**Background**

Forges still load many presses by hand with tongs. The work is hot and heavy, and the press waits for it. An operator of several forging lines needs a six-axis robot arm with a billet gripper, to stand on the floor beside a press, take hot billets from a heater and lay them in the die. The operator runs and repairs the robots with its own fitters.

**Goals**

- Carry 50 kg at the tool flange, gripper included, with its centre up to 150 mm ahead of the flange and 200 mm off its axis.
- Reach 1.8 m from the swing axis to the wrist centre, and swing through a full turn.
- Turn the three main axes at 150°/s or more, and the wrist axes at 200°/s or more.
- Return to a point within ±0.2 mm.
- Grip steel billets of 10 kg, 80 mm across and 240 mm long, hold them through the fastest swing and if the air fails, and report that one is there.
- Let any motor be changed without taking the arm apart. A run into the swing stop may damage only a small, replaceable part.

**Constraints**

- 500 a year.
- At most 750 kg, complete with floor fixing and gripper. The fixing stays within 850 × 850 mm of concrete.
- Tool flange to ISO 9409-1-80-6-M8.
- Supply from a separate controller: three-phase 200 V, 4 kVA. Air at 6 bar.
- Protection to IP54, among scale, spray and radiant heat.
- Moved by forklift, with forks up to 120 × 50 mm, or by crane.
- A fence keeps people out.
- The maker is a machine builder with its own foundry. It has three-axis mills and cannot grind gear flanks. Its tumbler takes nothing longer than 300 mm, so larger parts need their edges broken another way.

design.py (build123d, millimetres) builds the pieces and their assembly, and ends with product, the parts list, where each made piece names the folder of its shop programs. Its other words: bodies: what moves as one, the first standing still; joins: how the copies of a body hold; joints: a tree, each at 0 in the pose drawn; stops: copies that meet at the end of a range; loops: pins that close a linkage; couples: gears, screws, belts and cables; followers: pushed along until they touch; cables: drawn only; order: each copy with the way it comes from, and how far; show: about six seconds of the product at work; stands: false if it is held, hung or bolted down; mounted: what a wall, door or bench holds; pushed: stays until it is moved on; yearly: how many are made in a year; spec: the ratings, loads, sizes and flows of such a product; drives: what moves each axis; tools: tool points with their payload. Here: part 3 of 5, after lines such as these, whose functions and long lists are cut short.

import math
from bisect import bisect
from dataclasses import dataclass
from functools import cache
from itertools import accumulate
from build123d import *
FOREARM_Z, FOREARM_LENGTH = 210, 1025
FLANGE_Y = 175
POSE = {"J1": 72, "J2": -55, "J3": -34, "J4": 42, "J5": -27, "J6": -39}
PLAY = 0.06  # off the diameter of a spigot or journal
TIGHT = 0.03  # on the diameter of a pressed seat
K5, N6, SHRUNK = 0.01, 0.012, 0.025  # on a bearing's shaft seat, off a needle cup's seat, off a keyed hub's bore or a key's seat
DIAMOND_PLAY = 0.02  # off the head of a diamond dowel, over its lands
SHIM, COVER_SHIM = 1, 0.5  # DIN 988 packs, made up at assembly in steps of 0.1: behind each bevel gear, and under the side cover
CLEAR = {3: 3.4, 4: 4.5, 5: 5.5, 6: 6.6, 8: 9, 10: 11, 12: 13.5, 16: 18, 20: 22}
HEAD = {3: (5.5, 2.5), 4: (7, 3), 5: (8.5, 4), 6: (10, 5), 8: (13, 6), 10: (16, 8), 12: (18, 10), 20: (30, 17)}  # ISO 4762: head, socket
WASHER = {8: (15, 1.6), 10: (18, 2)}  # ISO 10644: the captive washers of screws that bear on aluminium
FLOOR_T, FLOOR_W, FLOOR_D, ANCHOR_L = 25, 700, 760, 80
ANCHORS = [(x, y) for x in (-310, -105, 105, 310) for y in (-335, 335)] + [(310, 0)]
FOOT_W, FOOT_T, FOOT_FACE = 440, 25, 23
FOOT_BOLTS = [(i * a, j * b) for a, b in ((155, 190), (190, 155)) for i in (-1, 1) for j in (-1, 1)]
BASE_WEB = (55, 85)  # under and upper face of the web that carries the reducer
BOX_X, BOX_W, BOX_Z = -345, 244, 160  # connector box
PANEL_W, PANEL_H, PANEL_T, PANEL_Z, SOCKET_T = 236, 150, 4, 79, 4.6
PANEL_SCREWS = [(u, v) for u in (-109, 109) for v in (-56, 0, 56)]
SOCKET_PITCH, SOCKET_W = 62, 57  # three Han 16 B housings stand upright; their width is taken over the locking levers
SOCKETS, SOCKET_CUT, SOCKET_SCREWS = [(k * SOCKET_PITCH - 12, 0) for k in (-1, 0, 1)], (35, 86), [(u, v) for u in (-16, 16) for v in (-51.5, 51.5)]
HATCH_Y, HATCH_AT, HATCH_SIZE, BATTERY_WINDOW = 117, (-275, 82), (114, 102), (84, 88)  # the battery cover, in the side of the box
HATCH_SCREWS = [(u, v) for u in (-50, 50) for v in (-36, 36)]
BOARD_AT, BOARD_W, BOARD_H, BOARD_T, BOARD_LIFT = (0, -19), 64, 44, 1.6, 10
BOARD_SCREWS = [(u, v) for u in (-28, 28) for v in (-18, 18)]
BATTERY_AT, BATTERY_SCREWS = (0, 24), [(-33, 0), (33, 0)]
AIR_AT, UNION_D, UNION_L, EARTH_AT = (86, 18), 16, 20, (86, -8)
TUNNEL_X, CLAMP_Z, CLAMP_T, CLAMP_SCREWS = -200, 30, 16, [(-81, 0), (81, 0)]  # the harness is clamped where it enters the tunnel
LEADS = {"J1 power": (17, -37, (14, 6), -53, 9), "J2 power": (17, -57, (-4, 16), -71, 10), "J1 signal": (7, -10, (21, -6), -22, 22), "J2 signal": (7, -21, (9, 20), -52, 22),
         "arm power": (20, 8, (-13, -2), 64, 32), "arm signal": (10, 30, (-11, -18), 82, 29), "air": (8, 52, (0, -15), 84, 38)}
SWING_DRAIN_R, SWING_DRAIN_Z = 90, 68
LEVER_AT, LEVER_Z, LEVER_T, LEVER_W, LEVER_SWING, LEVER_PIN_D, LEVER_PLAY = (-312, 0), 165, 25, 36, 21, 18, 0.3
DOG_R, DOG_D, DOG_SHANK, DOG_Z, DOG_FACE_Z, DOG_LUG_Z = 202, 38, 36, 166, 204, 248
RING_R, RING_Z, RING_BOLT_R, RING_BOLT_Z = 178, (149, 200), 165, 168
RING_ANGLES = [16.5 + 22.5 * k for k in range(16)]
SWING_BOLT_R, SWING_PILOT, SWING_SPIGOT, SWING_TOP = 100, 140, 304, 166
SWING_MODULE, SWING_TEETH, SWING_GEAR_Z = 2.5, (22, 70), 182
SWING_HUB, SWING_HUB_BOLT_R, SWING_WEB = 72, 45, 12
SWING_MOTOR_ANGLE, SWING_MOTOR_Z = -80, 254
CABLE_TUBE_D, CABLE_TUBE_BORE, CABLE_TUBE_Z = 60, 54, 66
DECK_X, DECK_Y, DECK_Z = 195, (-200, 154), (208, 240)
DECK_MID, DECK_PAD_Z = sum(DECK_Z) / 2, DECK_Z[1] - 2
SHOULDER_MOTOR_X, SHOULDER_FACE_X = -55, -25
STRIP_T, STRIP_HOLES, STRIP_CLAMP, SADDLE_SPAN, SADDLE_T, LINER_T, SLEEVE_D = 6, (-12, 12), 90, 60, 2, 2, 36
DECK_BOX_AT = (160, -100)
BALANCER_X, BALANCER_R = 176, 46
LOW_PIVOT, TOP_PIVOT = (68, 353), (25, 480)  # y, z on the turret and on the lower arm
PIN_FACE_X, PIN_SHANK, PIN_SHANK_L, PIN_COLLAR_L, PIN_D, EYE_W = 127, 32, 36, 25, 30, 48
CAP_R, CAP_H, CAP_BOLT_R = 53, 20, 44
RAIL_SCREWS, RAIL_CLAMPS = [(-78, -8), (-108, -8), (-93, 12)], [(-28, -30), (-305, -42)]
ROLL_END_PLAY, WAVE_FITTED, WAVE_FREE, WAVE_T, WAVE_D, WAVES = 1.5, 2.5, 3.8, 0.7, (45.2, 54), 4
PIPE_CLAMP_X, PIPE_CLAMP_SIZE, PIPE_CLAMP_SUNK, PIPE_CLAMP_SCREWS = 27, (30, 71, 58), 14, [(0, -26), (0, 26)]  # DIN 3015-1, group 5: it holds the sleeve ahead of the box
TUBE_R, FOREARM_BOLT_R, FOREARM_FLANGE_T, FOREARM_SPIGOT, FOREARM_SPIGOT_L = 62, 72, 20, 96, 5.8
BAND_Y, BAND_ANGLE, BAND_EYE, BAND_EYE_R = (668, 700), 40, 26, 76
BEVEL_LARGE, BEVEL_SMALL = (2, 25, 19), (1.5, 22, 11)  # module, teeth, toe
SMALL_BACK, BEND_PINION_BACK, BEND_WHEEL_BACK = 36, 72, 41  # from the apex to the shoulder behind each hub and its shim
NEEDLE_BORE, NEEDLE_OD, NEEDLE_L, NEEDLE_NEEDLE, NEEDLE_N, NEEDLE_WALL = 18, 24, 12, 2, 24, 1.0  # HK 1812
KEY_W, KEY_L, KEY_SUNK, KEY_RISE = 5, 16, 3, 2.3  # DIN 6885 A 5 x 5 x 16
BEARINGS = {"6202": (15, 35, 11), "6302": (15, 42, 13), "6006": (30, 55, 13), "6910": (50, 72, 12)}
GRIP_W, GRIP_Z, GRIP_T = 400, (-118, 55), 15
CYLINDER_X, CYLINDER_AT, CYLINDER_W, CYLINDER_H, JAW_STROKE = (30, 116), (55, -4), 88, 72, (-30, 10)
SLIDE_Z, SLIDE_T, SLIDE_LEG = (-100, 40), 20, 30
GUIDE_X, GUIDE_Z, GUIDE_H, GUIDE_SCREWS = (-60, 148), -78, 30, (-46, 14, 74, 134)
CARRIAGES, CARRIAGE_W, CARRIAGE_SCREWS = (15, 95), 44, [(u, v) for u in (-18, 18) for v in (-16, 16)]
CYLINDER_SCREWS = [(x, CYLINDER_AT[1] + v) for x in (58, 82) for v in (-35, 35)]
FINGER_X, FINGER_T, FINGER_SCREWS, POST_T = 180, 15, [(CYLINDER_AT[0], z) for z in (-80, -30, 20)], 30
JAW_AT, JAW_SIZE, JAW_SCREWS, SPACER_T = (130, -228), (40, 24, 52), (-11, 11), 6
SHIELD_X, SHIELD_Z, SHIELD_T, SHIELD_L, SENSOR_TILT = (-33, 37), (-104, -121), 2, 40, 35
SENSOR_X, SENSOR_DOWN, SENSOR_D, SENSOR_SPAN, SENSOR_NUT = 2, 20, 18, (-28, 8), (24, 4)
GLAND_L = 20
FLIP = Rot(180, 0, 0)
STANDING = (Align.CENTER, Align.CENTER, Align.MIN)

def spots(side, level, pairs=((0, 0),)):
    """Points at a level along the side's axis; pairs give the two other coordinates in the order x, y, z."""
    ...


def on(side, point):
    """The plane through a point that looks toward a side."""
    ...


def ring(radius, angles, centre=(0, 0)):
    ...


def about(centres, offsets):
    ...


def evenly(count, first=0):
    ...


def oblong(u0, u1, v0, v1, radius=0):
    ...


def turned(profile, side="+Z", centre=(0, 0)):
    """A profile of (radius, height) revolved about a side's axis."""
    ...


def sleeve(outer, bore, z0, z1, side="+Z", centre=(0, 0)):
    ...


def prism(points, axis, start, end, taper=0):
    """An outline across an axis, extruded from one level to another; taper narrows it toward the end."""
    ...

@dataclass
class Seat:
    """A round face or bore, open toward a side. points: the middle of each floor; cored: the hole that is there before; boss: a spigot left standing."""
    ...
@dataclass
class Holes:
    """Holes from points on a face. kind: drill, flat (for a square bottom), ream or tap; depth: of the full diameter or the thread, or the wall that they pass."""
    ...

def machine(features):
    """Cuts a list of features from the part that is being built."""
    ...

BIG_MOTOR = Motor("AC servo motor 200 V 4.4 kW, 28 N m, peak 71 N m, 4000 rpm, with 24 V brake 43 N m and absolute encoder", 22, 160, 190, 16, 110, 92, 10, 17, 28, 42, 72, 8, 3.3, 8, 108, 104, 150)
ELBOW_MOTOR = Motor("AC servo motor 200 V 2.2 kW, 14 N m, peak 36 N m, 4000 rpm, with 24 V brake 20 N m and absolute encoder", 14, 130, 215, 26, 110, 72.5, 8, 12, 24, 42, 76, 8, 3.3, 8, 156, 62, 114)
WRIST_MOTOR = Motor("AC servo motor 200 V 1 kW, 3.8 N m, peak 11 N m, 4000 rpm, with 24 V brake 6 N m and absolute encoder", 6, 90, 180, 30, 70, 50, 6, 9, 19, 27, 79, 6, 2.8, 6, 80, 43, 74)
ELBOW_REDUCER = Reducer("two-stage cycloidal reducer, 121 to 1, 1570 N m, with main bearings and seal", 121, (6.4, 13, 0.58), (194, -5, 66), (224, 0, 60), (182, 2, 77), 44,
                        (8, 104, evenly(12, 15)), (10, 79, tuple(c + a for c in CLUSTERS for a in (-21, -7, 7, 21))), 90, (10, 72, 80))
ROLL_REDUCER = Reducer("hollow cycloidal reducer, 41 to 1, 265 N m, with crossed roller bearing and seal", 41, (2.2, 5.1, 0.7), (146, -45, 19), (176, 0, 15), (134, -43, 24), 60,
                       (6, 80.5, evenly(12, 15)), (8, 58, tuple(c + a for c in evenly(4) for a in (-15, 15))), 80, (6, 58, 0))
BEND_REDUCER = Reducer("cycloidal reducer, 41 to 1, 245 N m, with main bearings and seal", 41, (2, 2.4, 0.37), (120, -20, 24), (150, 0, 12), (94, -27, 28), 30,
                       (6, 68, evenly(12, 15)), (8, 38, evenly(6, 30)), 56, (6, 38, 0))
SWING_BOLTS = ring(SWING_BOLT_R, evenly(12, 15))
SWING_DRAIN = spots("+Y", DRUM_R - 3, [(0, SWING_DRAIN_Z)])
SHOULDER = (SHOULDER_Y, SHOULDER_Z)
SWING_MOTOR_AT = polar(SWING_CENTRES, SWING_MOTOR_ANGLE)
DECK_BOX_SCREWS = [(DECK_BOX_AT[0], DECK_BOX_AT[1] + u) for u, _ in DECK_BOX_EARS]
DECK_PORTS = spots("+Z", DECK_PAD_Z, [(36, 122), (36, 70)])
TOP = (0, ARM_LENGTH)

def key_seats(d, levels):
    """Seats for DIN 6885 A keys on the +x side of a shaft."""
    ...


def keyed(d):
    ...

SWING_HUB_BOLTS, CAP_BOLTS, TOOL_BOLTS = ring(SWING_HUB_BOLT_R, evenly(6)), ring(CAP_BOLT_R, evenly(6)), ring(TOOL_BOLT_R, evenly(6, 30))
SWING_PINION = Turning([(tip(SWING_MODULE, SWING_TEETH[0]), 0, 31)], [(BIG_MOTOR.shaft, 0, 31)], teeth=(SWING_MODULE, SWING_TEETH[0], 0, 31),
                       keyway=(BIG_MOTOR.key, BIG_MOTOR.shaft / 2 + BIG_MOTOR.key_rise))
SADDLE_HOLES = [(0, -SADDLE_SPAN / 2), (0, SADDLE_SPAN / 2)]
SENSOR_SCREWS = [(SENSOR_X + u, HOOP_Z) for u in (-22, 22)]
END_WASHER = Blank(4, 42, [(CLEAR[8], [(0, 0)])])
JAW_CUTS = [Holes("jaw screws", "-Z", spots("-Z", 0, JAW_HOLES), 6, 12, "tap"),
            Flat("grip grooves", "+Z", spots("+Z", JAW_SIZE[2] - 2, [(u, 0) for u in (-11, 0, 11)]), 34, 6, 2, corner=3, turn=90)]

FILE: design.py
SHIELD_KNEE = Pos(0, GRIP_T - SHIELD_T, SHIELD_Z[1]) * Rot(-SENSOR_TILT, 0, 0)  # on the axis of the bend
SENSOR_SEAT = SHIELD_KNEE * on("+Y", (SENSOR_X, SHIELD_T, -SENSOR_DOWN)).location


def make_sensor_bracket():
    (left, right), (top, knee), t = SHIELD_X, SHIELD_Z, SHIELD_T
    with BuildPart() as part:
        add(prism([(left, knee), (right, knee), (right, top, 3), (left, top, 3)], "Y", GRIP_T, GRIP_T + t))
        revolve(part.faces().sort_by(Axis.Z)[0], Axis(SHIELD_KNEE.position, (-1, 0, 0)), SENSOR_TILT)
        add(SHIELD_KNEE * prism([(left, -SHIELD_L, 8), (right, -SHIELD_L, 8), (right, 0), (left, 0)], "Y", t, 2 * t))
        add(SENSOR_SEAT * sleeve(SENSOR_D + 0.5, 0, 0, t), mode=Mode.SUBTRACT)
        machine([Holes("screws", "+Y", spots("+Y", GRIP_T + t, SENSOR_SCREWS), CLEAR[4], t, through=True)])
    return part.part


def make_jaw():
    with BuildPart() as part:
        Box(*JAW_SIZE, align=STANDING)
        machine(JAW_CUTS)
    return part.part


# ================================================================ bought: servo motors
AIR_GAP, ROTOR_WALL, STATOR_YOKE = 0.8, 10, 7


def motor_levels(m):
    """Where the front bearing, the winding, the rear bearing and the brake lie."""
    end = m.length - m.cap
    return (2, 14), (18, end - 46), (end - 43, end - 33), (end - 30, end - 5)


def make_motor_frame(m):
    end, half, journal = m.length - m.cap, m.frame / 2, m.shaft / 2 + 3
    front, winding, rear, brake = motor_levels(m)
    box, proud, wide = ((m.socket - 40, m.socket), 30, 28) if m.frame < 100 else ((end - 90, end - 6), 22, m.frame / 4)
    with BuildPart() as part:
        with BuildSketch():
            Rectangle(m.frame, m.frame)
            Circle(m.bolt_r + 1.1 * m.screw, mode=Mode.INTERSECT)
            with Locations(*m.bolts):
                Circle(CLEAR[m.screw] / 2, mode=Mode.SUBTRACT)
        extrude(amount=m.flange)
        for z0, z1, inset in ((m.flange, 0.22 * end, 0), (0.22 * end, 0.6 * end, 2.5), (0.6 * end, 0.78 * end, 0), (0.78 * end, 0.8 * end, 2), (0.8 * end, end, 0)):
            with BuildSketch(Plane.XY.offset(z0)):
                Rectangle(m.frame - 2 * inset, m.frame - 2 * inset)
                Circle(m.bolt_r - 2 - inset, mode=Mode.INTERSECT)
                with Locations(*m.bolts):
                    Circle(HEAD[m.screw][0] / 2 + 2, mode=Mode.SUBTRACT)
            extrude(amount=z1 - z0)
        add(turned([(0, -6), (m.pilot / 2 - 1, -6), ((m.pilot - PLAY) / 2, -5), ((m.pilot - PLAY) / 2, 0), (0, 0)]))
        cap = m.cap_r
        add(turned([(0, end), (cap, end), (cap - 1, m.length, 5), (0, m.length)]))
        add(prism(oblong(half - 8, half + proud, -wide, wide, 2), "Z", *box))
        add(prism(oblong(half + 2, half + proud - 8, 8 - wide, wide - 8), "Z", box[0] + 3, box[1] - 8), mode=Mode.SUBTRACT)
        for d, z0, z1 in ((2 * journal + 2, -6, end), (2 * journal + 14, -6, 0), (2 * journal + 20, *front), (m.stator, winding[0] - 2, winding[1] + 2),
                          (2 * journal + 20, *rear), (m.frame - 24, *brake), (2 * cap - 8, end, m.length - 3)):
            add(sleeve(d, 0, z0, z1), mode=Mode.SUBTRACT)
        machine(m.sockets)
    return part.part


def rotor_thread(m):
    return Holes("shaft thread", "-Z", spots("-Z", -m.tip), m.tip_screw, 19, "tap")


def make_motor_rotor(m):
    journal, magnets, end = m.shaft / 2 + 3, m.rotor / 2, m.length - m.cap
    front, winding, rear, _ = motor_levels(m)
    with BuildPart() as part:
        add(turned([(0, -m.tip), (m.shaft / 2 - 1, -m.tip), (m.shaft / 2 - 0.01, 1 - m.tip), (m.shaft / 2 - 0.01, -m.shoulder), (journal, -m.shoulder), (journal, front[1] + 0.05),
                    (journal + 0.8, front[1] + 0.05), (journal + 0.8, winding[0]), (magnets, winding[0]), (magnets, winding[1]), (journal + 0.8, winding[1]),
                    (journal + 0.8, rear[0] - 0.05), (journal, rear[0] - 0.05), (journal, end - 2), (4, end - 2), (4, end + 8), (0, end + 8)]))
        if magnets - journal > 3 * ROTOR_WALL:  # a large rotor is a drum on a web
            middle = sum(winding) / 2
            for z0, z1 in ((winding[0], middle - ROTOR_WALL / 2), (middle + ROTOR_WALL / 2, winding[1])):
                add(sleeve(m.rotor - 2 * ROTOR_WALL, 2 * journal + 4, z0, z1), mode=Mode.SUBTRACT)
        with BuildSketch(Plane.YZ.offset(m.shaft / 2 - 3)):
            with Locations((0, -(m.tip + m.shoulder) / 2)):
                SlotOverall(m.tip - m.shoulder - 5, m.key - 0.02, rotation=90)
        extrude(amount=2.7 + m.key_rise)
        machine([rotor_thread(m)])
    return part.part


def make_motor_stator(m):
    """Twelve wound teeth in a laminated ring."""
    (z0, z1), bore, root = motor_levels(m)[1], m.rotor / 2 + AIR_GAP, m.stator / 2 - STATOR_YOKE
    with BuildPart() as part:
        with BuildSketch(Plane.XY.offset(z0)):
            Circle(m.stator / 2)
            Circle(bore, mode=Mode.SUBTRACT)
            with PolarLocations(bore, 12):
                Rectangle(2 * (root - bore), 3, mode=Mode.SUBTRACT)
        extrude(amount=z1 - z0)
    return part.part

def make_ring(outer, bore, z0, z1):
    with BuildPart() as part:
        with BuildSketch(Plane.XY.offset(z0)):
            Circle(outer / 2)
            Circle(bore / 2, mode=Mode.SUBTRACT)
        extrude(amount=z1 - z0)
    return part.part


def make_motor_bearing(m, which):
    return make_ring(m.shaft + 26, m.shaft + 6.04, *motor_levels(m)[which])


def make_motor_brake(m):
    return make_ring(m.frame - 24, m.shaft + 7, *motor_levels(m)[3])


def make_motor_encoder(m):
    return make_ring(2 * m.cap_r - 8, 8.2, m.length - m.cap, m.length - m.cap + 12)


def make_motor_plug():
    """Keyed circular plug with a coupling nut."""
    with BuildPart() as part:
        add(turned([(0, -7), (7, -7), (7, 0), (10, 0), (10, 12), (8.5, 13), (8.5, 24), (6, 30), (0, 30)]))
    return part.part


def make_power_plug():
    """The same in size M23, on the neck of its socket."""
    with BuildPart() as part:
        add(turned([(0, -7), (7, -7), (7, 0), (10, 0), (10, 8), (13.5, 8), (13.5, 22), (12, 23), (12, 36), (8, 42), (0, 42)]))
    return part.part


PLUG_OUTLET = (52, 0, 32)


def make_angled_plug():
    """MIL-DTL-5015, shell 28, with a right-angle back shell."""
    reach, _, high = PLUG_OUTLET
    with BuildPart() as part:
        add(turned([(0, -7), (16, -7), (16, 0), (21, 0), (21, 14), (16, 15), (16, high + 16, 12), (0, high + 16)]))
        add(turned([(0, 0), (14, 0), (14, reach - 18), (15.5, reach - 18), (15.5, reach - 5), (11, reach), (0, reach)], "+X", (0, high)))
    return part.part


# ================================================================ bought: reducers and bevel pairs
SWING_CASE_R, SWING_CARRIER_R, SWING_INPUT_R = 155, 122, 55
SWING_CARRIER_CUTS = [Holes("base screws", "-Z", spots("-Z", BASE_WEB[1], SWING_BOLTS), 12, 24, "tap"),
                      Holes("grease way", "-Z", spots("-Z", BASE_WEB[1], [(0, SWING_DRAIN_R)]), 8, SWING_TOP - BASE_WEB[1], through=True)]
SWING_INPUT_CUTS = [Holes("wheel screws", "+Z", spots("+Z", SWING_GEAR_Z, SWING_HUB_BOLTS), 6, 12, "tap")]


def make_swing_case():
    """The scalloped ring between base and turret."""
    (bottom, top), bore, spigot = RING_Z, SWING_CARRIER_R + 0.04, (SWING_SPIGOT - PLAY) / 2
    with BuildPart() as part:
        add(turned([(bore + 8, 95), (SWING_CASE_R, 95), (SWING_CASE_R, bottom), (RING_R, bottom), (RING_R, top), (spigot, top), (spigot, top + 5), (147, top + 5), (147, SWING_TOP),
                    (bore, SWING_TOP), (bore, 148), (bore - 8, 148), (bore - 8, 120), (bore, 120), (bore, 105), (bore + 8, 105)]))
        with BuildSketch(Plane.XY.offset(bottom)):
            with PolarLocations(RING_R, len(RING_ANGLES), RING_ANGLES[0]):
                RectangleRounded(45, 30, 10)
        extrude(amount=RING_BOLT_Z - bottom, mode=Mode.SUBTRACT)
        machine([Holes("turret screws", "+Z", spots("+Z", top, ring(RING_BOLT_R, RING_ANGLES)), CLEAR[12], top - RING_BOLT_Z, through=True)])
    return part.part


def make_swing_carrier():
    face, r, bore, pilot = BASE_WEB[1], SWING_CARRIER_R, SWING_INPUT_R + 0.04, (SWING_PILOT - PLAY) / 2
    with BuildPart() as part:
        add(turned([(bore, face - 4), (pilot, face - 4), (pilot, face), (r, face), (r, 119.96), (r - 9, 119.96), (r - 9, 148.04), (r, 148.04), (r, SWING_TOP), (bore, SWING_TOP),
                    (bore, 148.04), (bore + 5, 148.04), (bore + 5, 119.96), (bore, 119.96)]))
        machine(SWING_CARRIER_CUTS)
    return part.part


def make_swing_input():
    r, hub_r = SWING_INPUT_R, (SWING_HUB - TIGHT) / 2
    with BuildPart() as part:
        add(turned([(32, 90), (r, 90), (r, 120), (r + 4, 120), (r + 4, 148), (r, 148), (r, SWING_GEAR_Z), (hub_r, SWING_GEAR_Z), (hub_r, SWING_GEAR_Z + 6), (32, SWING_GEAR_Z + 6)]))
        machine(SWING_INPUT_CUTS)
    return part.part


def pin_ring(r):
    """The levels of the ring of pins, between the two main bearings."""
    low, high = max(r.case[1], r.carrier[1]), min(r.case[2], r.carrier[2])
    return low + 0.25 * (high - low), low + 0.55 * (high - low)


def case_holes(r):
    size, top = r.case_bolts[0], r.flange[2]
    if r is ELBOW_REDUCER:
        return [Holes("case screws", "-Z", spots("-Z", 0, r.case_ring()), size, 17, "tap")]
    return [Holes("case screws", "+Z", spots("+Z", top, r.case_ring()), CLEAR[size], top, through=True)]


BEND_SCREW_Z = 19


def carrier_holes(r):
    size, (_, low, top) = r.carrier_bolts[0], r.carrier
    if r is BEND_REDUCER:
        points = spots("+Z", BEND_SCREW_Z, r.carrier_ring())
        return [Seat("counterbores", "+Z", points, 14, top - BEND_SCREW_Z), Holes("carrier screws", "+Z", points, CLEAR[size], BEND_SCREW_Z - low, through=True), r.dowel_hole("-Z", low)]
    return [Holes("carrier screws", "+Z", spots("+Z", top, r.carrier_ring()), size, 2 * size, "tap"), r.dowel_hole("+Z", top)]


def make_reducer_case(r):
    d = r.carrier[0]
    with BuildPart() as part:
        add(sleeve(r.case[0] - PLAY, d + 0.08, *r.case[1:]))
        add(sleeve(r.flange[0], d + 4, *r.flange[1:]))
        add(sleeve(d + 2, d - 5, *pin_ring(r)))
        add(sleeve(d + 7, 0, *seal_levels(r)), mode=Mode.SUBTRACT)
        machine(case_holes(r))
    return part.part


def seal_levels(r):
    return (r.case[1], r.case[1] + 5) if r is BEND_REDUCER else (r.case[2] - 5, r.case[2])


def make_reducer_carrier(r):
    d, low, top = r.carrier
    z0, z1 = pin_ring(r)
    with BuildPart() as part:
        add(sleeve(d, 0, low, top))
        add(sleeve(r.pilot - PLAY, 0, *((low - 4, low) if r is BEND_REDUCER else (top, top + 4))))
        add(sleeve(d + 2, d - 6, z0 - 0.04, z1 + 0.04), mode=Mode.SUBTRACT)
        add(sleeve(r.bore + 0.08, 0, low - 4, top + 4 if r in (ROLL_REDUCER, BEND_REDUCER) else top - 5), mode=Mode.SUBTRACT)
        add(sleeve(r.bore + 7, 0, z0 - 0.04, z1 + 0.04), mode=Mode.SUBTRACT)
        machine(carrier_holes(r))
    return part.part


def make_input_gear(r, m):
    """The reducer's input gear, as it sits on the motor's shaft."""
    with BuildPart() as part:
        add(sleeve(r.bore, CLEAR[m.tip_screw], -m.tip - 30, -m.shoulder))
        add([sleeve(m.shaft, 0, -m.tip - 1, 0), sleeve(16, 0, -m.tip - 30, -m.tip - 7)], mode=Mode.SUBTRACT)
        add(prism(oblong(0, m.shaft / 2 + m.key_rise, -m.key / 2, m.key / 2), "Z", -m.tip - 1, 0), mode=Mode.SUBTRACT)
    return part.part


def make_roll_input():
    r = ROLL_REDUCER
    with BuildPart() as part:
        add(sleeve(r.bore, 36, r.carrier[1], 15))
        add(sleeve(r.bore + 6, 50, *pin_ring(r)))
        add(sleeve(45, 0, r.carrier[1], -5), mode=Mode.SUBTRACT)
        add(prism(oblong(0, keyed(45)[1], -KEY_W / 2, KEY_W / 2), "Z", r.carrier[1], -5), mode=Mode.SUBTRACT)
    return part.part


def make_stub_input(r, shoulder, length, top):
    """A reducer's input shaft, with a stub and a key seat for its bevel wheel."""
    with BuildPart() as part:
        add(sleeve(r.bore, 0, shoulder, top))
        add(sleeve(r.bore + 6, 0, *pin_ring(r)))
        add(sleeve(15 + K5, 0, shoulder - length, shoulder))
        machine([key_seats(15, [shoulder - BEVEL_KEY])])
    return part.part


BEVELS = {"J5 bevel pinion": (BEVEL_LARGE, 30, 42, BEND_PINION_BACK - SHIM), "J5 bevel wheel": (BEVEL_LARGE, 15, 28, BEND_WHEEL_BACK - SHIM),
          "J6 bevel gear": (BEVEL_SMALL, 15, 24, SMALL_BACK - SHIM)}
TOOTH_SPACE = ((1.2, 1.4), (0.5, 1.03), (0, 0.81), (-0.6, 0.65), (-1.25, 0.55))  # height over the pitch cone and half width, in modules at the heel
SET_SCREW, SET_SCREW_IN, BEVEL_KEY = 4, 4, 10


def hub_thread(size, bore, hub_d, back):
    return Holes("set screw", "-X", spots("-X", -hub_d / 2, [(0, back - SET_SCREW_IN)]), SET_SCREW, (hub_d - bore) / 2 + 0.5, "tap", through=True)


def make_set_screw():
    r = SET_SCREW / 2
    with BuildPart() as part:
        add(turned([(0, -SET_SCREW), (r - 0.45, -SET_SCREW), (r, 0.5 - SET_SCREW), (r, 0), (0, 0)]))
        with BuildSketch():
            RegularPolygon(r / 2, 6, major_radius=False)
        extrude(amount=-1.5, mode=Mode.SUBTRACT)
    return part.part


def make_bevel(size, bore, hub_d, back):
    """A straight mitre gear of 20 degrees, with its apex at the origin and a tooth on +x."""
    module, count, toe = size
    heel, rise = module * count / 2, module * math.cos(math.radians(45))
    crown, shoulder = (heel + rise, heel - rise), heel + 2 * rise
    with BuildPart() as part:
        add(turned([(bore / 2, toe), (toe * crown[0] / crown[1], toe), crown, (heel - 2 * rise, shoulder), (hub_d / 2, shoulder), (hub_d / 2, back), (bore / 2, back)]))
        flanks = [Vector(heel + h * rise, side * w * module, heel - h * rise) for side in (1, -1) for h, w in TOOTH_SPACE[::side]]
        space = Solid.make_loft([Wire.make_polygon([p * k for p in flanks]) for k in (0.85 * toe / heel, 1.08)], ruled=True)
        add([Rot(0, 0, a) * space for a in evenly(count, 180 / count)], mode=Mode.SUBTRACT)
        add(prism(oblong(0, keyed(bore)[1], -KEY_W / 2, KEY_W / 2), "Z", back - KEY_L - 2, back), mode=Mode.SUBTRACT)
        machine([hub_thread(size, bore, hub_d, back)])
        if back == BEND_PINION_BACK - SHIM:  # a way to the set screw of the gear inside it
            machine([Holes("key hole", "-X", spots("-X", -hub_d / 2, [(0, SMALL_BACK - SHIM - SET_SCREW_IN)]), CLEAR[SET_SCREW], hub_d / 2, through=True)])
    return part.part


# ================================================================ bought: balancer
BARREL_R, BARREL_L, SHROUD_L, PISTON_AT, HEAD_TOP = 42, 349, 345, (-374, -354), 48
BARREL_ROOM = (34, 332)  # its stroke lasts from J2 = -103 to 142, beyond the full travel of both buffers
ROD_CUTS = [Holes("cap screws", "+Z", spots("+Z", EYE_W / 2, CAP_BOLTS), 5, 11, "tap"), Holes("rail screws", "+Z", spots("+Z", HEAD_TOP + 10, RAIL_SCREWS), 6, 11.5, "tap")]


def make_balancer_barrel():
    """Along x from its eye."""
    with BuildPart() as part:
        add(turned([(0, -44), (BARREL_R, -44, 28), (BARREL_R, BARREL_L), (0, BARREL_L)], "+X"))
        add([prism(oblong(-60, 25, -50, 50), "Z", s * EYE_W / 2, s * 50) for s in (-1, 1)], mode=Mode.SUBTRACT)
        add([sleeve(60, 0, *BARREL_ROOM, "+X"), sleeve(PIN_D, 0, -50, 50)], mode=Mode.SUBTRACT)
        add(sleeve(36 + PLAY, 0, 300, BARREL_L, "+X"), mode=Mode.SUBTRACT)
    return part.part


def make_balancer_rod():
    """Eye, head, shroud, rod and piston, along -x from the eye."""
    with BuildPart() as part:
        add(turned([(0, -35), (CAP_R + 1, -35, 3), (CAP_R + 1, EYE_W / 2), (0, EYE_W / 2)]))
        add(prism(oblong(-60, -20, -36, 36), "Z", -30, 20))
        add(prism(oblong(-54, 54, -BALANCER_R, HEAD_TOP + 10, 9), "X", -122, -56))
        add(on("+X", (-57, 44, -14)) * make_hexagon(13, 8))  # cap of the charging valve
        add(sleeve(2 * BALANCER_R - 0.5, 0, -SHROUD_L, -100, "+X"))
        add(sleeve(2 * BARREL_R + 1, 36, -SHROUD_L, -58, "+X"), mode=Mode.SUBTRACT)
        add(sleeve(36, 0, PISTON_AT[1], -300, "+X"))
        add(sleeve(60 - PLAY, 0, *PISTON_AT, "+X"))
        add(turned([(0, -50), (23, -50), (23, -EYE_W / 2), (PIN_D / 2, -EYE_W / 2), (PIN_D / 2, 50), (0, 50)]), mode=Mode.SUBTRACT)
        machine(ROD_CUTS)
    return part.part


# ================================================================ bought: standard and electric parts
def make_screw(size, length):
    head, socket = HEAD[size]
    with BuildPart() as part:
        add(turned([(0, -length), (0.42 * size, -length), (size / 2, 0.08 * size - length), (size / 2, 0), (head / 2, 0), (head / 2, 0.9 * size), (head / 2 - 0.1 * size, size), (0, size)]))
        with BuildSketch(Plane.XY.offset(size)):
            RegularPolygon(socket / 2, 6, major_radius=False)
        extrude(amount=-0.55 * size, mode=Mode.SUBTRACT)
    return part.part


def make_washer_screw(size, length):
    d, t = WASHER[size]
    with BuildPart() as part:
        add([sleeve(d, 0, 0, t), Pos(0, 0, t) * make_screw(size, length)])
    return part.part


def make_hexagon(flats, high, bore=0, shank=()):
    """A nut, or with a shank (diameter, length) a bolt or fitting."""
    with BuildPart() as part:
        with BuildSketch():
            RegularPolygon(flats / 2, 6, major_radius=False)
        extrude(amount=high)
        if shank:
            add(sleeve(shank[0], 0, -shank[1], 0))
        if bore:
            Hole(bore / 2)
    return part.part


def make_grease_plug():
    with BuildPart() as part:
        add(turned([(0, -8), (4.3, -8), (5, -7.3), (5, 0), (7, 0), (7, 2.5), (6.5, 3), (0, 3)]))
        with BuildSketch(Plane.XY.offset(3)):
            RegularPolygon(2.5, 6, major_radius=False)
        extrude(amount=-5, mode=Mode.SUBTRACT)
    return part.part


HOSE_D, PORT_D, PORT_PITCH, FITTING_H = 8, 9.73, 0.907, 21  # G1/8


def make_air_fitting():
    with BuildPart() as part:
        add([make_hexagon(14, 5, 6, (PORT_D, 6)), sleeve(13.8, 6, 0, 18.5), sleeve(12, 6, 0, FITTING_H)])
        add(sleeve(HOSE_D + 0.2, 0, 2.5, FITTING_H), mode=Mode.SUBTRACT)
    return part.part


def make_bulkhead_union():
    """Takes a hose at each end."""
    with BuildPart() as part:
        add([make_hexagon(19, 5, 6, (UNION_D, UNION_L)), sleeve(15, 6, 0, UNION_L)])
        add([sleeve(HOSE_D + 0.2, 0, 2, UNION_L), sleeve(HOSE_D + 0.2, 0, -UNION_L, -2)], mode=Mode.SUBTRACT)
    return part.part


P_CLIP_D = 16  # diameter of the cable, pipe or hose that it holds
P_CLIP_W = 12  # width of the steel band
P_CLIP_T = 0.8  # thickness of the band
P_CLIP_LINER = 1.5  # thickness of the rubber under the band
P_CLIP_BEND = 1.5  # inner radius of the upper leg's bend
P_CLIP_HOLE = 5.3  # screw hole
P_CLIP_HX = 14.5  # from the bundle's axis to the screw
P_CLIP_END = 20.5  # from the bundle's axis to the legs' end
P_CLIP_RUN = 7.0  # straight rubber on the lower leg
P_CLIP_ARC = 294  # how far the rubber goes round the loop
P_CLIP_WIDE = 14.4  # width over the rubber


def make_p_clip_band():
    r, b = P_CLIP_D / 2 + P_CLIP_LINER + P_CLIP_T / 2, P_CLIP_BEND + P_CLIP_T / 2  # to the middle of the band: the loop, the upper leg's bend
    zl, zu = r + P_CLIP_T / 2, 1.5 * P_CLIP_T + 0.2
    fall = math.asin((zl - zu - b) / (r + b))
    xb = (r + b) * math.cos(fall)
    deg = math.degrees(fall)
    with BuildPart() as band:
        with BuildLine(Plane.XZ) as path:
            Line((P_CLIP_END, P_CLIP_T / 2), (0, P_CLIP_T / 2))
            CenterArc((0, zl), r, -90, -270 - deg)
            CenterArc((xb, zu + b), b, 180 - deg, 90 + deg)
            Line((xb, zu), (P_CLIP_END, zu))
        with BuildSketch(Plane(origin=(P_CLIP_END, 0, P_CLIP_T / 2), x_dir=(0, 1, 0), z_dir=(-1, 0, 0))):
            Rectangle(P_CLIP_W, P_CLIP_T)
        sweep(path=path.line)
        with Locations((P_CLIP_HX, 0)):
            Cylinder(P_CLIP_HOLE / 2, 10, mode=Mode.SUBTRACT)
        fillet(band.edges().filter_by(Axis.Z).group_by(Axis.X)[-1], 0.4 * P_CLIP_W)  # the legs' rounded ends
    return band.part


def make_p_clip_liner():
    r = P_CLIP_D / 2 + P_CLIP_LINER  # the band's inside
    zl = r + P_CLIP_T
    with BuildPart() as liner:
        with BuildSketch(Plane.YZ) as channel:  # a channel that grips the band's edges
            with Locations((0, (P_CLIP_T + P_CLIP_LINER - 0.8) / 2)):
                Rectangle(P_CLIP_WIDE, P_CLIP_T + P_CLIP_LINER + 0.8)
            with Locations((0, P_CLIP_T / 2)):
                Rectangle(P_CLIP_W + 0.1, P_CLIP_T + 0.1, mode=Mode.SUBTRACT)
            with Locations((0, -0.5)):
                Rectangle(P_CLIP_W - 4, 1.2, mode=Mode.SUBTRACT)
        extrude(amount=P_CLIP_RUN)
        revolve(channel.sketch, axis=Axis((0, 0, zl), (0, 1, 0)), revolution_arc=P_CLIP_ARC)
        split(bisect_by=Plane.XY)  # the screw presses the lips flat on the face below
    return liner.part


TERMINAL_HOLE = 6.4  # hole in the palm
TERMINAL_B = 10  # palm width
TERMINAL_T = 1.7  # palm thickness
TERMINAL_L = 23  # length overall
TERMINAL_TUBE = 5.5  # tube diameter
TERMINAL_INNER = 3.8  # tube bore
TERMINAL_BARREL = 8  # tube length for the crimp


def make_terminal_lug():
    end = TERMINAL_L - TERMINAL_B / 2
    with BuildPart() as lug:
        with BuildSketch():
            Circle(TERMINAL_B / 2)
            with Locations((TERMINAL_B / 4, 0)):
                Rectangle(TERMINAL_B / 2 + 0.2, TERMINAL_B)
            Circle(TERMINAL_HOLE / 2, mode=Mode.SUBTRACT)
        extrude(amount=TERMINAL_T)
        with BuildSketch(Plane.YZ.offset(TERMINAL_B / 2)):  # the flat palm opens into the tube
            with Locations((0, TERMINAL_T / 2)):
                RectangleRounded(TERMINAL_B, TERMINAL_T, 0.2 * TERMINAL_T)
        with BuildSketch(Plane.YZ.offset(end - TERMINAL_BARREL)):
            with Locations((0, TERMINAL_TUBE / 2)):
                RectangleRounded(TERMINAL_TUBE, TERMINAL_TUBE, TERMINAL_TUBE / 2 - 0.02)  # as good as round
        loft()
        with BuildSketch(Plane.YZ.offset(end - TERMINAL_BARREL)):
            with Locations((0, TERMINAL_TUBE / 2)):
                Circle(TERMINAL_TUBE / 2)
        extrude(amount=TERMINAL_BARREL)
        with BuildSketch(Plane.YZ.offset(end)):
            with Locations((0, TERMINAL_TUBE / 2)):
                Circle(TERMINAL_INNER / 2)
        extrude(amount=-TERMINAL_BARREL, mode=Mode.SUBTRACT)
        with Locations((end - TERMINAL_BARREL + 1.3, 0, TERMINAL_TUBE)):
            Cylinder(0.8, TERMINAL_TUBE, mode=Mode.SUBTRACT)  # to see that the wire is home
    return lug.part


def make_pin(d, z0, z1):
    with BuildPart() as part:
        add(sleeve(d, 0, z0, z1))
        chamfer(part.edges().filter_by(GeomType.CIRCLE), 0.1 * d)
    return part.part


def make_diamond_dowel(d, length):
    """The lower half is round and pressed in. The upper half is relieved along x and bears on two lands, so it locates across x alone"""
    land, r = d / 8, d / 2
    with BuildPart() as part:
        add(make_pin(d + K5, 0, length))
        with BuildSketch(Plane.XY.offset(length / 2)):
            Circle(d)
            Polygon((0.7 * r, 0), (land / 2, r), (-land / 2, r), (-0.7 * r, 0), (-land / 2, -r), (land / 2, -r), align=None, mode=Mode.SUBTRACT)
        extrude(amount=length / 2, mode=Mode.SUBTRACT)
        add(sleeve(2 * d, d - DIAMOND_PLAY, length / 2, length), mode=Mode.SUBTRACT)
    return part.part


def make_key():
    with BuildPart() as part:
        with BuildSketch():
            SlotOverall(KEY_L, KEY_W)
        extrude(amount=KEY_W)
    return part.part


def make_bearing_ring(size, inner):
    """The inner ring carries the row of balls, which runs in the outer ring's track."""
    bore, outer, width = BEARINGS[size]
    step = (outer - bore) / 3
    with BuildPart() as part:
        if inner:
            add([sleeve(bore + step, bore, 0, width), sleeve(outer - 0.6 * step - 0.04, bore + 1, 0.3 * width + 0.02, 0.7 * width - 0.02)])
        else:
            add(sleeve(outer, outer - step, 0, width))
            add(sleeve(outer - 0.6 * step, 0, 0.3 * width, 0.7 * width), mode=Mode.SUBTRACT)
    return part.part


def make_needle_cup():
    with BuildPart() as cup:
        Cylinder(NEEDLE_OD / 2, NEEDLE_L)
        fillet(cup.edges().filter_by(GeomType.CIRCLE), 0.8 * NEEDLE_WALL)  # drawn and rolled over
        Cylinder(NEEDLE_OD / 2 - NEEDLE_WALL, NEEDLE_L - 2 * NEEDLE_WALL, mode=Mode.SUBTRACT)
        Cylinder(NEEDLE_BORE / 2 + 0.2 * NEEDLE_NEEDLE, NEEDLE_L, mode=Mode.SUBTRACT)  # the lips keep the cage in
    return Pos(0, 0, NEEDLE_L / 2) * cup.part


def make_needle_needles():
    middle, room = (NEEDLE_BORE + NEEDLE_NEEDLE) / 2, NEEDLE_L - 2 * NEEDLE_WALL
    with BuildPart() as needles:
        Cylinder(middle + 0.25 * NEEDLE_NEEDLE, room - 0.2)  # the cage
        Cylinder(middle - 0.2 * NEEDLE_NEEDLE, room, mode=Mode.SUBTRACT)
        with PolarLocations(middle, NEEDLE_N):
            Cylinder(NEEDLE_NEEDLE / 2 - 0.01, room - 0.4 * NEEDLE_NEEDLE - 0.6)
    return Pos(0, 0, NEEDLE_L / 2) * needles.part


def make_lip_seal(shaft, outer, z0, z1):
    """Drawn free: the lip presses on its shaft."""
    r, h, w = shaft / 2, (outer - shaft) / 2, z1 - z0
    with BuildPart() as part:
        add(turned([(r + a * h, z0 + b * w) for a, b in ((0.2, 0), (1.02, 0), (1.02, 1), (0.75, 1), (0.72, 0.3), (0.35, 0.3), (0.3, 0.9), (-0.12, 0.8), (-0.12, 0.6))]))
    return part.part


def make_wave_spring():
    """One turn, whose gap passes the key; its crests are drawn a tenth into the two faces that they press."""
    (bore, outer), swing = WAVE_D, (WAVE_FITTED - WAVE_T) / 2 + 0.1
    with BuildPart() as part:
        for angle in range(15, 346, 15):
            with BuildSketch(Plane.XZ.rotated((0, 0, angle))), Locations(((outer + bore) / 4, WAVE_FITTED / 2 + swing * math.cos(math.radians(WAVES * angle)))):
                Rectangle((outer - bore) / 2, WAVE_T)
        loft()
    return part.part


def make_harness_grommet():
    """Drawn free: it closes the top of the cable tube, and grips each lead."""
    r = CABLE_TUBE_BORE / 2 + 1
    with BuildPart() as part:
        add(turned([(0, -8), (r, -8), (r, 0), (33, 0), (33, 3, 1), (0, 3)]))
        add([sleeve(d, 0, -8, 3, "+Z", place) for d, _, place, _, _ in LEADS.values()], mode=Mode.SUBTRACT)
    return part.part


def make_guard_bush():
    """Rounds the lower mouth of the cable tube."""
    r = CABLE_TUBE_BORE / 2 + TIGHT
    with BuildPart() as part:
        add(turned([(r - 0.8, 8), (r, 8), (r, 0), (r + 5, 0), (r + 5, -5), (r - 0.8, -5, 4.5)]))
    return part.part


def make_harness_clamp():
    with BuildPart() as part:
        with BuildSketch():
            RectangleRounded(176, 30, 6)
            for d, place in [*((d, (lane, 0)) for d, lane, *_ in LEADS.values()), *((CLEAR[6], screw) for screw in CLAMP_SCREWS)]:
                with Locations(place):
                    Circle(d / 2, mode=Mode.SUBTRACT)
        extrude(amount=CLAMP_T)
    return part.part


def arch(over, foot=0):
    """Corners of a bow that stands off the sleeve."""
    r = SLEEVE_D / 2 + over
    return [(-r, foot), (-r, SLEEVE_D + over, r - 0.1), (r, SLEEVE_D + over, r - 0.1), (r, foot)]


def make_saddle():
    """Two-hole saddle clamp; the harness runs along x."""
    end = SADDLE_SPAN / 2 + 8
    with BuildPart() as part:
        add(prism([(-end, 0), *arch(LINER_T), (end, 0), (end, SADDLE_T), *arch(LINER_T + SADDLE_T, SADDLE_T)[::-1], (-end, SADDLE_T)], "X", -8, 8))
        machine([Holes("screws", "+Z", spots("+Z", SADDLE_T, SADDLE_HOLES), CLEAR[6], SADDLE_T, through=True)])
    return part.part


def make_saddle_liner():
    with BuildPart() as part:
        add(prism(arch(0) + arch(LINER_T)[::-1], "X", -14, 14))
    return part.part


def make_pipe_clamp_half():
    """The harness runs along x. The bore is 1 under the sleeve, which the two halves squeeze."""
    w, length, high = PIPE_CLAMP_SIZE
    with BuildPart() as part:
        with BuildSketch():
            RectangleRounded(w, length, 8)
        extrude(amount=high / 2)
        with Locations(*each("-Z", 0, PIPE_CLAMP_SCREWS)):
            CounterBoreHole(CLEAR[6] / 2, HEAD[6][0] / 2 + 0.5, PIPE_CLAMP_SUNK)
        add(sleeve(SLEEVE_D - 1, 0, -w, w, "+X", (0, high / 2)), mode=Mode.SUBTRACT)
    return part.part


def make_hose_band():
    """Worm-drive band round the forearm, with an eye for the gripper's hoses."""
    with BuildPart() as part:
        with BuildSketch():
            Circle(TUBE_R - 1.2)
            with Locations((BAND_EYE_R, 0)):
                Circle(BAND_EYE / 2 + 3)
            with Locations((0, TUBE_R + 1)):
                RectangleRounded(22, 10, 3)
            Circle(TUBE_R - 2, mode=Mode.SUBTRACT)
            with Locations((BAND_EYE_R, 0)):
                Circle(BAND_EYE / 2, mode=Mode.SUBTRACT)
        extrude(amount=6, both=True)
    return part.part


def gland_seat(size, side, place, _):
    return on(side, spots(side, {"+X": size[0] / 2, "-X": -size[0] / 2, "-Y": -size[1] / 2, "+Z": size[2]}[side], [place])[0])


def make_eared_box(size, holes, screw, ear, outlets=()):
    """A closed box on z = 0 with a fixing ear at each end."""
    with BuildPart() as part:
        with BuildSketch():
            RectangleRounded(*size[:2], 3)
        extrude(amount=size[2])
        fillet(part.faces().sort_by(Axis.Z)[-1].edges(), 2)
        with BuildSketch():
            with Locations(((holes[0][0] + holes[1][0]) / 2, 0)):
                RectangleRounded(holes[1][0] - holes[0][0] + 3 * screw, min(size[1] - 8, 4 * screw), 2)
            with Locations(*holes):
                Circle(CLEAR[screw] / 2, mode=Mode.SUBTRACT)
        extrude(amount=ear)
        for outlet in outlets:
            flats = outlet[2]
            dome = turned([(0, -3), (flats / 2 - 0.5, -3), (flats / 2 - 0.5, GLAND_L, 2), (0, GLAND_L)])
            add([gland_seat(size, *outlet) * shape for shape in (dome, Pos(0, 0, 1) * make_hexagon(flats, GLAND_L - 7))])
    return part.part


def make_panel_socket(pin_d, pitch, columns, rows):
    """Bulkhead housing with its insert, and a locking lever round each end."""
    half = SOCKET_W / 2
    with BuildPart() as part:
        with BuildSketch():
            RectangleRounded(44, 114, 4)
            with Locations(*SOCKET_SCREWS):
                Circle(CLEAR[4] / 2, mode=Mode.SUBTRACT)
        extrude(amount=SOCKET_T)
        add(prism(oblong(-20, 20, -46, 46, 5), "Z", 0, 28))
        add(prism(oblong(-17, 17, -42, 42, 3), "Z", -22, 0))
        lever = prism([(31, 10, 3), (42, 10, 3), (67, 26, 3), (67, 34, 3), (31, 34, 3)], "X", -half, half) - prism(oblong(4 - half, half - 4, 0, 61, 2), "Z", 0, 40)
        add([Rot(0, 0, turn) * shape for turn in (0, 180) for shape in (lever, sleeve(7, 0, 1 - half, half - 1, "+X", (37, 16)))])
        add(prism(oblong(-17, 17, -43, 43, 3), "Z", 12, 28), mode=Mode.SUBTRACT)
        with Locations((0, 0, 12)), GridLocations(pitch, pitch, rows, columns):
            Cylinder(pin_d / 2, 10, align=STANDING)
    return part.part


SENSOR_OUTLET = (-20, 0, SENSOR_SPAN[0] + 8)


def make_sensor():
    """It looks along z through a threaded nose; the lead leaves at the side."""
    (back, nose), r = SENSOR_SPAN, SENSOR_D / 2
    with BuildPart() as part:
        add(turned([(0, back), (r + 2, back, 2), (r + 2, 0), (r, 0), (r, nose), (r - 3, nose), (r - 3, nose - 5), (0, nose - 5)]))
        add(sleeve(9, 0, SENSOR_OUTLET[0], 0, "+X", SENSOR_OUTLET[1:]))
    return part.part


PISTON_X, CYLINDER_SCREW_Y = (73, 93), GRIP_T + 56
AIR_PORTS = Holes("air ports", "+Z", spots("+Z", CYLINDER_AT[1] + CYLINDER_W / 2, [(x, CYLINDER_AT[0]) for x in (42, 98)]), PORT_D, 8, "tap", fine=PORT_PITCH)
ROD_THREAD = Holes("rod thread", "+X", spots("+X", FINGER_X - SLIDE_LEG, [CYLINDER_AT]), 8, 16, "tap")
CARRIAGE_THREADS = Holes("slide screws", "+Z", spots("+Z", GUIDE_H, CARRIAGE_SCREWS), 5, 6, "tap")
GUIDE_HEADS = spots("+Z", 9, [(x, 0) for x in GUIDE_SCREWS])


def make_cylinder_body():
    z = CYLINDER_AT[1]
    with BuildPart() as part:
        add(prism(oblong(GRIP_T, GRIP_T + CYLINDER_H, z - CYLINDER_W / 2, z + CYLINDER_W / 2, 3), "X", *CYLINDER_X))
        add(sleeve(50, 0, PISTON_X[0] + JAW_STROKE[0], PISTON_X[1] + JAW_STROKE[1], "+X", CYLINDER_AT), mode=Mode.SUBTRACT)
        add(sleeve(18 + PLAY, 0, PISTON_X[1], CYLINDER_X[1], "+X", CYLINDER_AT), mode=Mode.SUBTRACT)
        heads = spots("+Y", CYLINDER_SCREW_Y, CYLINDER_SCREWS)
        machine([Seat("counterbores", "+Y", heads, 14, GRIP_T + CYLINDER_H - CYLINDER_SCREW_Y), Holes("screws", "+Y", heads, CLEAR[8], CYLINDER_SCREW_Y - GRIP_T, through=True), AIR_PORTS])
    return part.part


def make_cylinder_slide():
    """Piston and rod."""
    (back, front), r, end = PISTON_X, (50 - PLAY) / 2, FINGER_X - SLIDE_LEG
    with BuildPart() as part:
        add(turned([(0, back), (r, back), (r, front), (9, front), (9, end), (0, end)], "+X", CYLINDER_AT))
        machine([ROD_THREAD])
    return part.part


def guide_section(play=0):
    half = [(10, 0), (10, 4), (7.3, 7), (7.3, 10), (10, 12.5), (10, 17.5 + play)]
    return [(side * (w + play), h) for side in (1, -1) for w, h in half[::side]]


def make_guide_rail():
    with BuildPart() as part:
        add(prism(guide_section(), "X", *GUIDE_X))
        machine([Seat("counterbores", "+Z", GUIDE_HEADS, 9.5, 8.5), Holes("screws", "+Z", GUIDE_HEADS, 6, 9, through=True)])
    return part.part


def make_guide_carriage():
    half = CARRIAGE_W / 2
    with BuildPart() as part:
        add([prism(oblong(-half, half, 4.6, GUIDE_H), "X", -25.25, 25.25), prism(oblong(0.5 - half, half - 0.5, 4.6, GUIDE_H - 1, 2), "X", -38.75, 38.75)])
        add(prism(guide_section(PLAY / 2), "X", -40, 40), mode=Mode.SUBTRACT)
        machine([CARRIAGE_THREADS])
    return part.part


def make_motor_seal(m):
    return make_lip_seal(m.shaft + 6, m.shaft + 20, -6, 0)


def make_reducer_seal(r):
    """The open side faces the grease, whose pressure closes the lip."""
    low, top = seal_levels(r)
    back, mouth = (low, top) if r is BEND_REDUCER else (top, low)
    return make_lip_seal(r.carrier[0], r.carrier[0] + 7, back, mouth)


def at(side, point):
    return on(side, point).location


def each(side, level, pairs=((0, 0),)):
    return [at(side, point) for point in spots(side, level, pairs)]


def point(frame, *xyz):
    return [round(v, 3) for v in (frame * Pos(*(xyz or (0, 0, 0)))).position]


def heading(frame, *xyz):
    return [round(v, 6) for v in ((frame * Pos(*(xyz or (0, 0, 1)))).position - frame.position).normalized()]


TURRET = Pos(0, 0, FLOOR_T)
BASE = TURRET * Rot(0, 0, 90 - POSE["J1"])
ARM = TURRET * Pos(0, *SHOULDER) * Rot(-POSE["J2"], 0, 0)
ELBOW = ARM * Pos(0, *TOP) * Rot(POSE["J3"], 0, 0)
WRIST = ELBOW * Pos(0, FOREARM_LENGTH, FOREARM_Z) * Rot(0, POSE["J4"], 0)
TILT = WRIST * Rot(POSE["J5"], 0, 0)
TOOL = TILT * Pos(0, FLANGE_Y, 0) * Rot(0, POSE["J6"], 0)
SHAFTS = ELBOW * at("+Y", (0, 0, FOREARM_Z))  # z runs along the forearm

LOW_EYE, TOP_EYE = Vector(point(TURRET, BALANCER_X + 0.15, *LOW_PIVOT)), Vector(point(ARM, BALANCER_X + 0.15, *TOP_PIVOT))
BARREL = Plane(LOW_EYE, x_dir=TOP_EYE - LOW_EYE, z_dir=(1, 0, 0)).location
BALANCER_L = (TOP_EYE - LOW_EYE).length
ROD = BARREL * Pos(BALANCER_L, 0, 0)

# ================================================================ every copy, in the order of assembly
# Socket screws are class 12.9, set with thread locker, which also seals the threads that open into a grease room or the base.
# In and on the aluminium castings they get three quarters of their full torque.
# Reducers, motors, gear case, forearm, trunnion, covers and panel are bedded in liquid gasket.
PLACES, BODIES, JOINS, ORDER = {}, {"base": []}, [], []
UP, DOWN = (0, 0, 1), (0, 0, -1)


def copy(kind, body, place):
    PLACES.setdefault(kind, []).append(place)
    name = f"{kind}-{len(PLACES[kind])}"
    BODIES.setdefault(body, []).append(name)
    return name

class Bench:
    """A group that is built aside. come: the way a piece comes from, in its own frame."""

    def __init__(self, name):
        self.name, self.steps = name, []

    def step(self, names, place, come, travel):
        self.steps.append({"put": names, "from": heading(place, *come), "travel": travel} if self.steps else {"put": names})

    def put(self, kind, body, places, come=UP, travel=60, **joins):
        places = places if isinstance(places, list) else [places]
        names = [copy(kind, body, place) for place in places]
        self.step(names, places[0], come, travel)
        JOINS.extend([name, other, how] for how, other in joins.items() for name in names)
        return names[0]

    def unit(self, parts, come=UP, travel=60):
        """The parts (kind, body, place) of one bought unit."""
        names = [copy(*part) for part in parts]
        self.step(names, parts[0][2], come, travel)
        return names

    def screws(self, size, length, body, frame, places):
        self.put(f"Screw M{size}x{length}", body, [frame * place for place in places], travel=length + 3)

    def round_about(self, kind, body, frame, places, lift, centre):
        """Pieces in a ring about a link: each comes in from the outside, then along its own axis."""
        for place in places:
            along = Vector(heading(place))
            away = place.position - Vector(centre)
            away = (away - along * away.dot(along)).normalized()
            path = [[round(v * length, 3) for v in heading(frame, *move)] for move, length in ((along, lift), (away, 150))]
            self.steps.append({"put": [copy(kind, body, frame * place)], "path": path})

    def washer_screws(self, size, length, body, frame, places, travel=0):
        self.put(f"Washer screw M{size}x{length}", body, [frame * place for place in places], travel=travel or length + 3)

    def bearing(self, size, place, come, inner, outer, shaft, travel=60):
        """Pressed on its shaft by the inner ring."""
        rings = self.unit([(f"Bearing {size} inner ring", inner, place), (f"Bearing {size} outer ring", outer, place)], come, travel)
        JOINS.append([rings[0], shaft, "press"])

    def dowel(self, axis, r, body):
        """The pilot centres a carrier; its diamond dowel only clocks it."""
        (d, radius, angle), face = r.dowel, Pos(0, 0, r.carrier[1]) * FLIP if r is BEND_REDUCER else Pos(0, 0, r.carrier[2])
        place = PLACES[f"{axis} reducer carrier"][0] * Rot(0, 0, angle) * face * Pos(radius, 0, -d)
        self.put(f"Diamond dowel {d}x{2 * d}", body, place, travel=20, press=f"{axis} reducer carrier-1")

    def dowel_pair(self, size, body, places, seat):
        """A round dowel, and a diamond one that is relieved toward it."""
        first, second = places
        x, y, _ = point(second.inverse() * first)
        self.put(f"Dowel {size}", body, first, press=seat)
        self.put(f"Diamond dowel {size}", body, second * Rot(0, 0, math.degrees(math.atan2(y, x))), press=seat)

    def key(self, body, shaft, frame, d, level):
        self.put("Key", body, frame * Pos(d / 2 - KEY_SUNK, 0, level) * Rot(0, 90, 0), travel=6, press=shaft)

    def bevels(self, apex, *gears):
        """Gears (kind, body, shaft) on one axis: the shims that set the mesh and the keys, then each gear and its set screw."""
        for kind, body, shaft in gears:
            _, bore, _, back = BEVELS[kind]
            self.put(f"Shim {bore}", body, apex * Pos(0, 0, back), DOWN, 70)
            self.key(body, shaft, apex, bore, back + SHIM - BEVEL_KEY)
        for kind, body, _ in gears:
            _, bore, _, back = BEVELS[kind]
            self.put(kind, body, apex, DOWN, 70)
            self.put("Set screw", body, apex * at("-X", (-bore / 2 - SET_SCREW, 0, back - SET_SCREW_IN)), travel=10)

    def plugs(self, body, frame, side, points):
        self.put("Grease plug", body, [frame * at(side, p) for p in points], travel=15)

    def take(self, group, frame, come=UP, travel=120):
        ORDER.append({"group": group.name, "steps": group.steps})
        self.step(["@" + group.name], frame, come, travel)


MOTORS = {"Main": BIG_MOTOR, "Elbow": ELBOW_MOTOR, "Wrist": WRIST_MOTOR}
MOTOR_AT, MOTOR_BY, PLUGS = {}, {}, {}
PLUG_TURNS = {"J1": -28, "J3": 90}  # the way that each angled plug looks


def motor_bench(axis, size, body, frame, turn=0):
    """A motor on the bench, its rotor turned so that the pinion's teeth will mesh."""
    bench, rotor = Bench(f"{axis} motor"), frame * Rot(0, 0, turn)
    fixed = [(f"{size} motor {part}", body, frame) for part in ("frame", "stator", "front bearing", "rear bearing", "brake", "encoder", "seal")]
    names = bench.unit([*fixed, (f"{size} motor rotor", f"{axis} rotor", rotor)])
    MOTOR_AT[axis], MOTOR_BY[axis], PLUGS[axis] = frame, [names[1], names[-1]], [frame * at(s.side, s.points[0]) for s in MOTORS[size].sockets]
    PLUGS[axis][0] *= Rot(0, 0, PLUG_TURNS.get(axis, 0))
    return bench, rotor


def mount_motor(bench, motor, axis, size, body, length, travel=110, rise=0):
    m = MOTORS[size]
    bench.take(motor, MOTOR_AT[axis], travel=travel)
    if rise:  # it comes down from above, then along its shaft
        moves = ((UP, travel), ((0, 1, 0), rise))
        bench.steps[-1] = {"put": ["@" + motor.name], "path": [[round(v * far, 3) for v in heading(MOTOR_AT[axis], *move)] for move, far in moves]}
    for place in each("+Z", m.flange, m.bolts):
        bench.put(f"Screw M{m.screw}x{length}", body, MOTOR_AT[axis] * place, travel=m.length + length)
    for kind, place in zip(("Power plug" if size == "Wrist" else "Angled power plug", "Motor plug"), PLUGS[axis]):
        bench.put(kind, body, place, travel=10)


def meshing(direction, teeth):
    """The turn of a pinion that stands in a direction from a wheel whose first tooth lies on +x."""
    return direction + 180 + direction * teeth[1] / teeth[0] + 180 / teeth[0]


def mitred(frame, mate, size):
    """The turn of a mitre gear that puts its teeth in the spaces of its mate."""
    pitch, turn = 360 / size[1], 0
    for own, other in ((frame, mate), (mate, frame)):
        x, y, _ = heading(own.inverse() * other)
        turn += math.degrees(math.atan2(y, x))
    return (turn + pitch / 2) % pitch


def reducer_parts(axis, case_body, case, carrier_body, carrier):
    return [(f"{axis} reducer case", case_body, case), (f"{axis} reducer seal", case_body, case), (f"{axis} reducer carrier", carrier_body, carrier)]


def clamp_harness(bench, body, frames):
    for frame in frames:
        bench.unit([("Saddle clamp", body, frame), ("Saddle liner", body, frame)])
        bench.screws(6, 8, body, frame, each("+Z", SADDLE_T, SADDLE_HOLES))


# ---------------------------------------------------------------- J1: reducer and base go onto the upturned turret
swing = Bench("J1 reducer")
swing.unit([*reducer_parts("J1", "turret", TURRET, "base", BASE), ("J1 reducer input", "J1 input", TURRET)])
swing.put("Swing wheel", "J1 input", TURRET * Pos(0, 0, SWING_GEAR_Z))
swing.screws(6, 20, "J1 input", TURRET, each("+Z", SWING_GEAR_Z + SWING_WEB, SWING_HUB_BOLTS))

pedestal = Bench("pedestal")
pedestal.put("Turret", "turret", TURRET)
pedestal.put("Cable tube", "turret", TURRET * Pos(0, 0, CABLE_TUBE_Z), DOWN, press="Turret-1")
pedestal.put("Harness grommet", "turret", TURRET * Pos(0, 0, DECK_Z[1]), travel=20, press="Cable tube-1")
pedestal.take(swing, TURRET, DOWN, 160)
pedestal.put("Stop dog", "turret", TURRET * at("-Z", (0, DOG_R, DOG_FACE_Z)), press="Turret-1")
pedestal.screws(12, 50, "turret", TURRET, each("-Z", RING_BOLT_Z, ring(RING_BOLT_R, RING_ANGLES)))
foot = Bench("foot")
foot.put("Base", "base", BASE)
foot.put("Cable tube seal", "base", BASE * Pos(0, 0, BASE_WEB[1] - 14), press="Base-1")
LEVER = BASE * Pos(*LEVER_AT, LEVER_Z)
foot.put("Stop lever", "stop lever", LEVER)
foot.put("Lever pin", "base", LEVER, press="Base-1")
pedestal.take(foot, BASE, DOWN)
pedestal.put("Guard bush", "turret", TURRET * Pos(0, 0, CABLE_TUBE_Z), DOWN, press="Cable tube-1")
pedestal.screws(12, 50, "base", BASE, each("-Z", BASE_WEB[0], SWING_BOLTS))

robot = Bench("robot")
robot.put("Floor plate", "base", BASE * Pos(0, 0, -FLOOR_T))
robot.put("Anchor stud", "base", [BASE * p for p in each("+Z", ANCHOR_L - FLOOR_T, ANCHORS)])
robot.put("Washer M16", "base", [BASE * p for p in each("+Z", 0, ANCHORS)], travel=80)
robot.put("Nut M16", "base", [BASE * p for p in each("+Z", 3, ANCHORS)], travel=80)
robot.take(pedestal, BASE)
robot.round_about("Washer M20", "base", BASE, each("+Z", FOOT_FACE, FOOT_BOLTS), 53, (0, 0, 0))
robot.round_about("Screw M20x50", "base", BASE, each("+Z", FOOT_FACE + 3, FOOT_BOLTS), 85, (0, 0, 0))

CLAMP = BASE * at("-X", (TUNNEL_X, 0, CLAMP_Z))
robot.put("Harness clamp", "base", CLAMP, travel=160)
robot.screws(6, 25, "base", CLAMP, each("+Z", CLAMP_T, CLAMP_SCREWS))
PANEL_AT = BASE * at("-X", (BOX_X, 0, PANEL_Z))
EARTH = PANEL_AT * Pos(*EARTH_AT, 0) * FLIP * Rot(0, 0, 90)
panel = Bench("connector panel")
panel.put("Connector panel", "base", PANEL_AT)
for kind, place in zip(("Main power socket", "Arm power socket", "Panel socket"), each("+Z", PANEL_T, SOCKETS)):
    panel.put(kind, "base", PANEL_AT * place)
panel.screws(4, 8, "base", PANEL_AT, each("+Z", PANEL_T + SOCKET_T, about(SOCKETS, SOCKET_SCREWS)))
panel.put("Bulkhead union", "base", PANEL_AT * Pos(*AIR_AT, PANEL_T))
panel.put("Panel nut", "base", PANEL_AT * Pos(*AIR_AT, 0) * FLIP)
panel.put("Ring terminal", "base", EARTH)
panel.screws(6, 12, "base", EARTH, each("+Z", TERMINAL_T))
panel.put("Nut M6", "base", PANEL_AT * Pos(*EARTH_AT, PANEL_T))
robot.take(panel, PANEL_AT, travel=40)
robot.screws(6, 12, "base", PANEL_AT, each("+Z", PANEL_T, PANEL_SCREWS))
HATCH = BASE * each("+Y", HATCH_Y, [HATCH_AT])[0]
BOARD, BATTERY = HATCH * Pos(*BOARD_AT, PANEL_T - BOARD_LIFT) * FLIP, HATCH * Pos(*BATTERY_AT) * FLIP
hatch = Bench("battery cover")
hatch.put("Battery cover", "base", HATCH)
hatch.put("Standoff", "base", [HATCH * p for p in each("-Z", PANEL_T, about([BOARD_AT], BOARD_SCREWS))], DOWN, press="Battery cover-1")
hatch.put("Battery board", "base", BOARD)
hatch.screws(3, 6, "base", BOARD, each("+Z", BOARD_T, BOARD_SCREWS))
hatch.put("Battery pack", "base", BATTERY)
hatch.screws(3, 6, "base", BATTERY, each("+Z", 3, BATTERY_SCREWS))
robot.take(hatch, HATCH, travel=40)
robot.screws(5, 12, "base", HATCH, each("+Z", PANEL_T, HATCH_SCREWS))

DECK_BOX = TURRET * Pos(*DECK_BOX_AT, DECK_PAD_Z) * Rot(0, 0, 90)
robot.put("Turret junction box", "turret", DECK_BOX, travel=20)
robot.screws(5, 10, "turret", TURRET, each("+Z", DECK_PAD_Z + 3, DECK_BOX_SCREWS))
motor, rotor = motor_bench("J1", "Main", "turret", TURRET * Pos(*SWING_MOTOR_AT, SWING_MOTOR_Z), meshing(SWING_MOTOR_ANGLE, SWING_TEETH))
seat = rotor * Pos(0, 0, -BIG_MOTOR.shoulder) * FLIP
motor.put("Swing pinion", "J1 rotor", seat)
motor.put("End washer", "J1 rotor", seat * Pos(0, 0, SWING_PINION.span[1]))
motor.screws(8, 20, "J1 rotor", seat, each("+Z", SWING_PINION.span[1] + END_WASHER.t))
mount_motor(robot, motor, "J1", "Main", "turret", 35, travel=100)
robot.plugs("turret", TURRET, "+Z", DECK_PORTS)
robot.plugs("base", BASE, "+Y", SWING_DRAIN)

# ---------------------------------------------------------------- J2 and the lower arm
SHOULDER_AT = TURRET * at("+X", (SHOULDER_FACE_X, *SHOULDER))
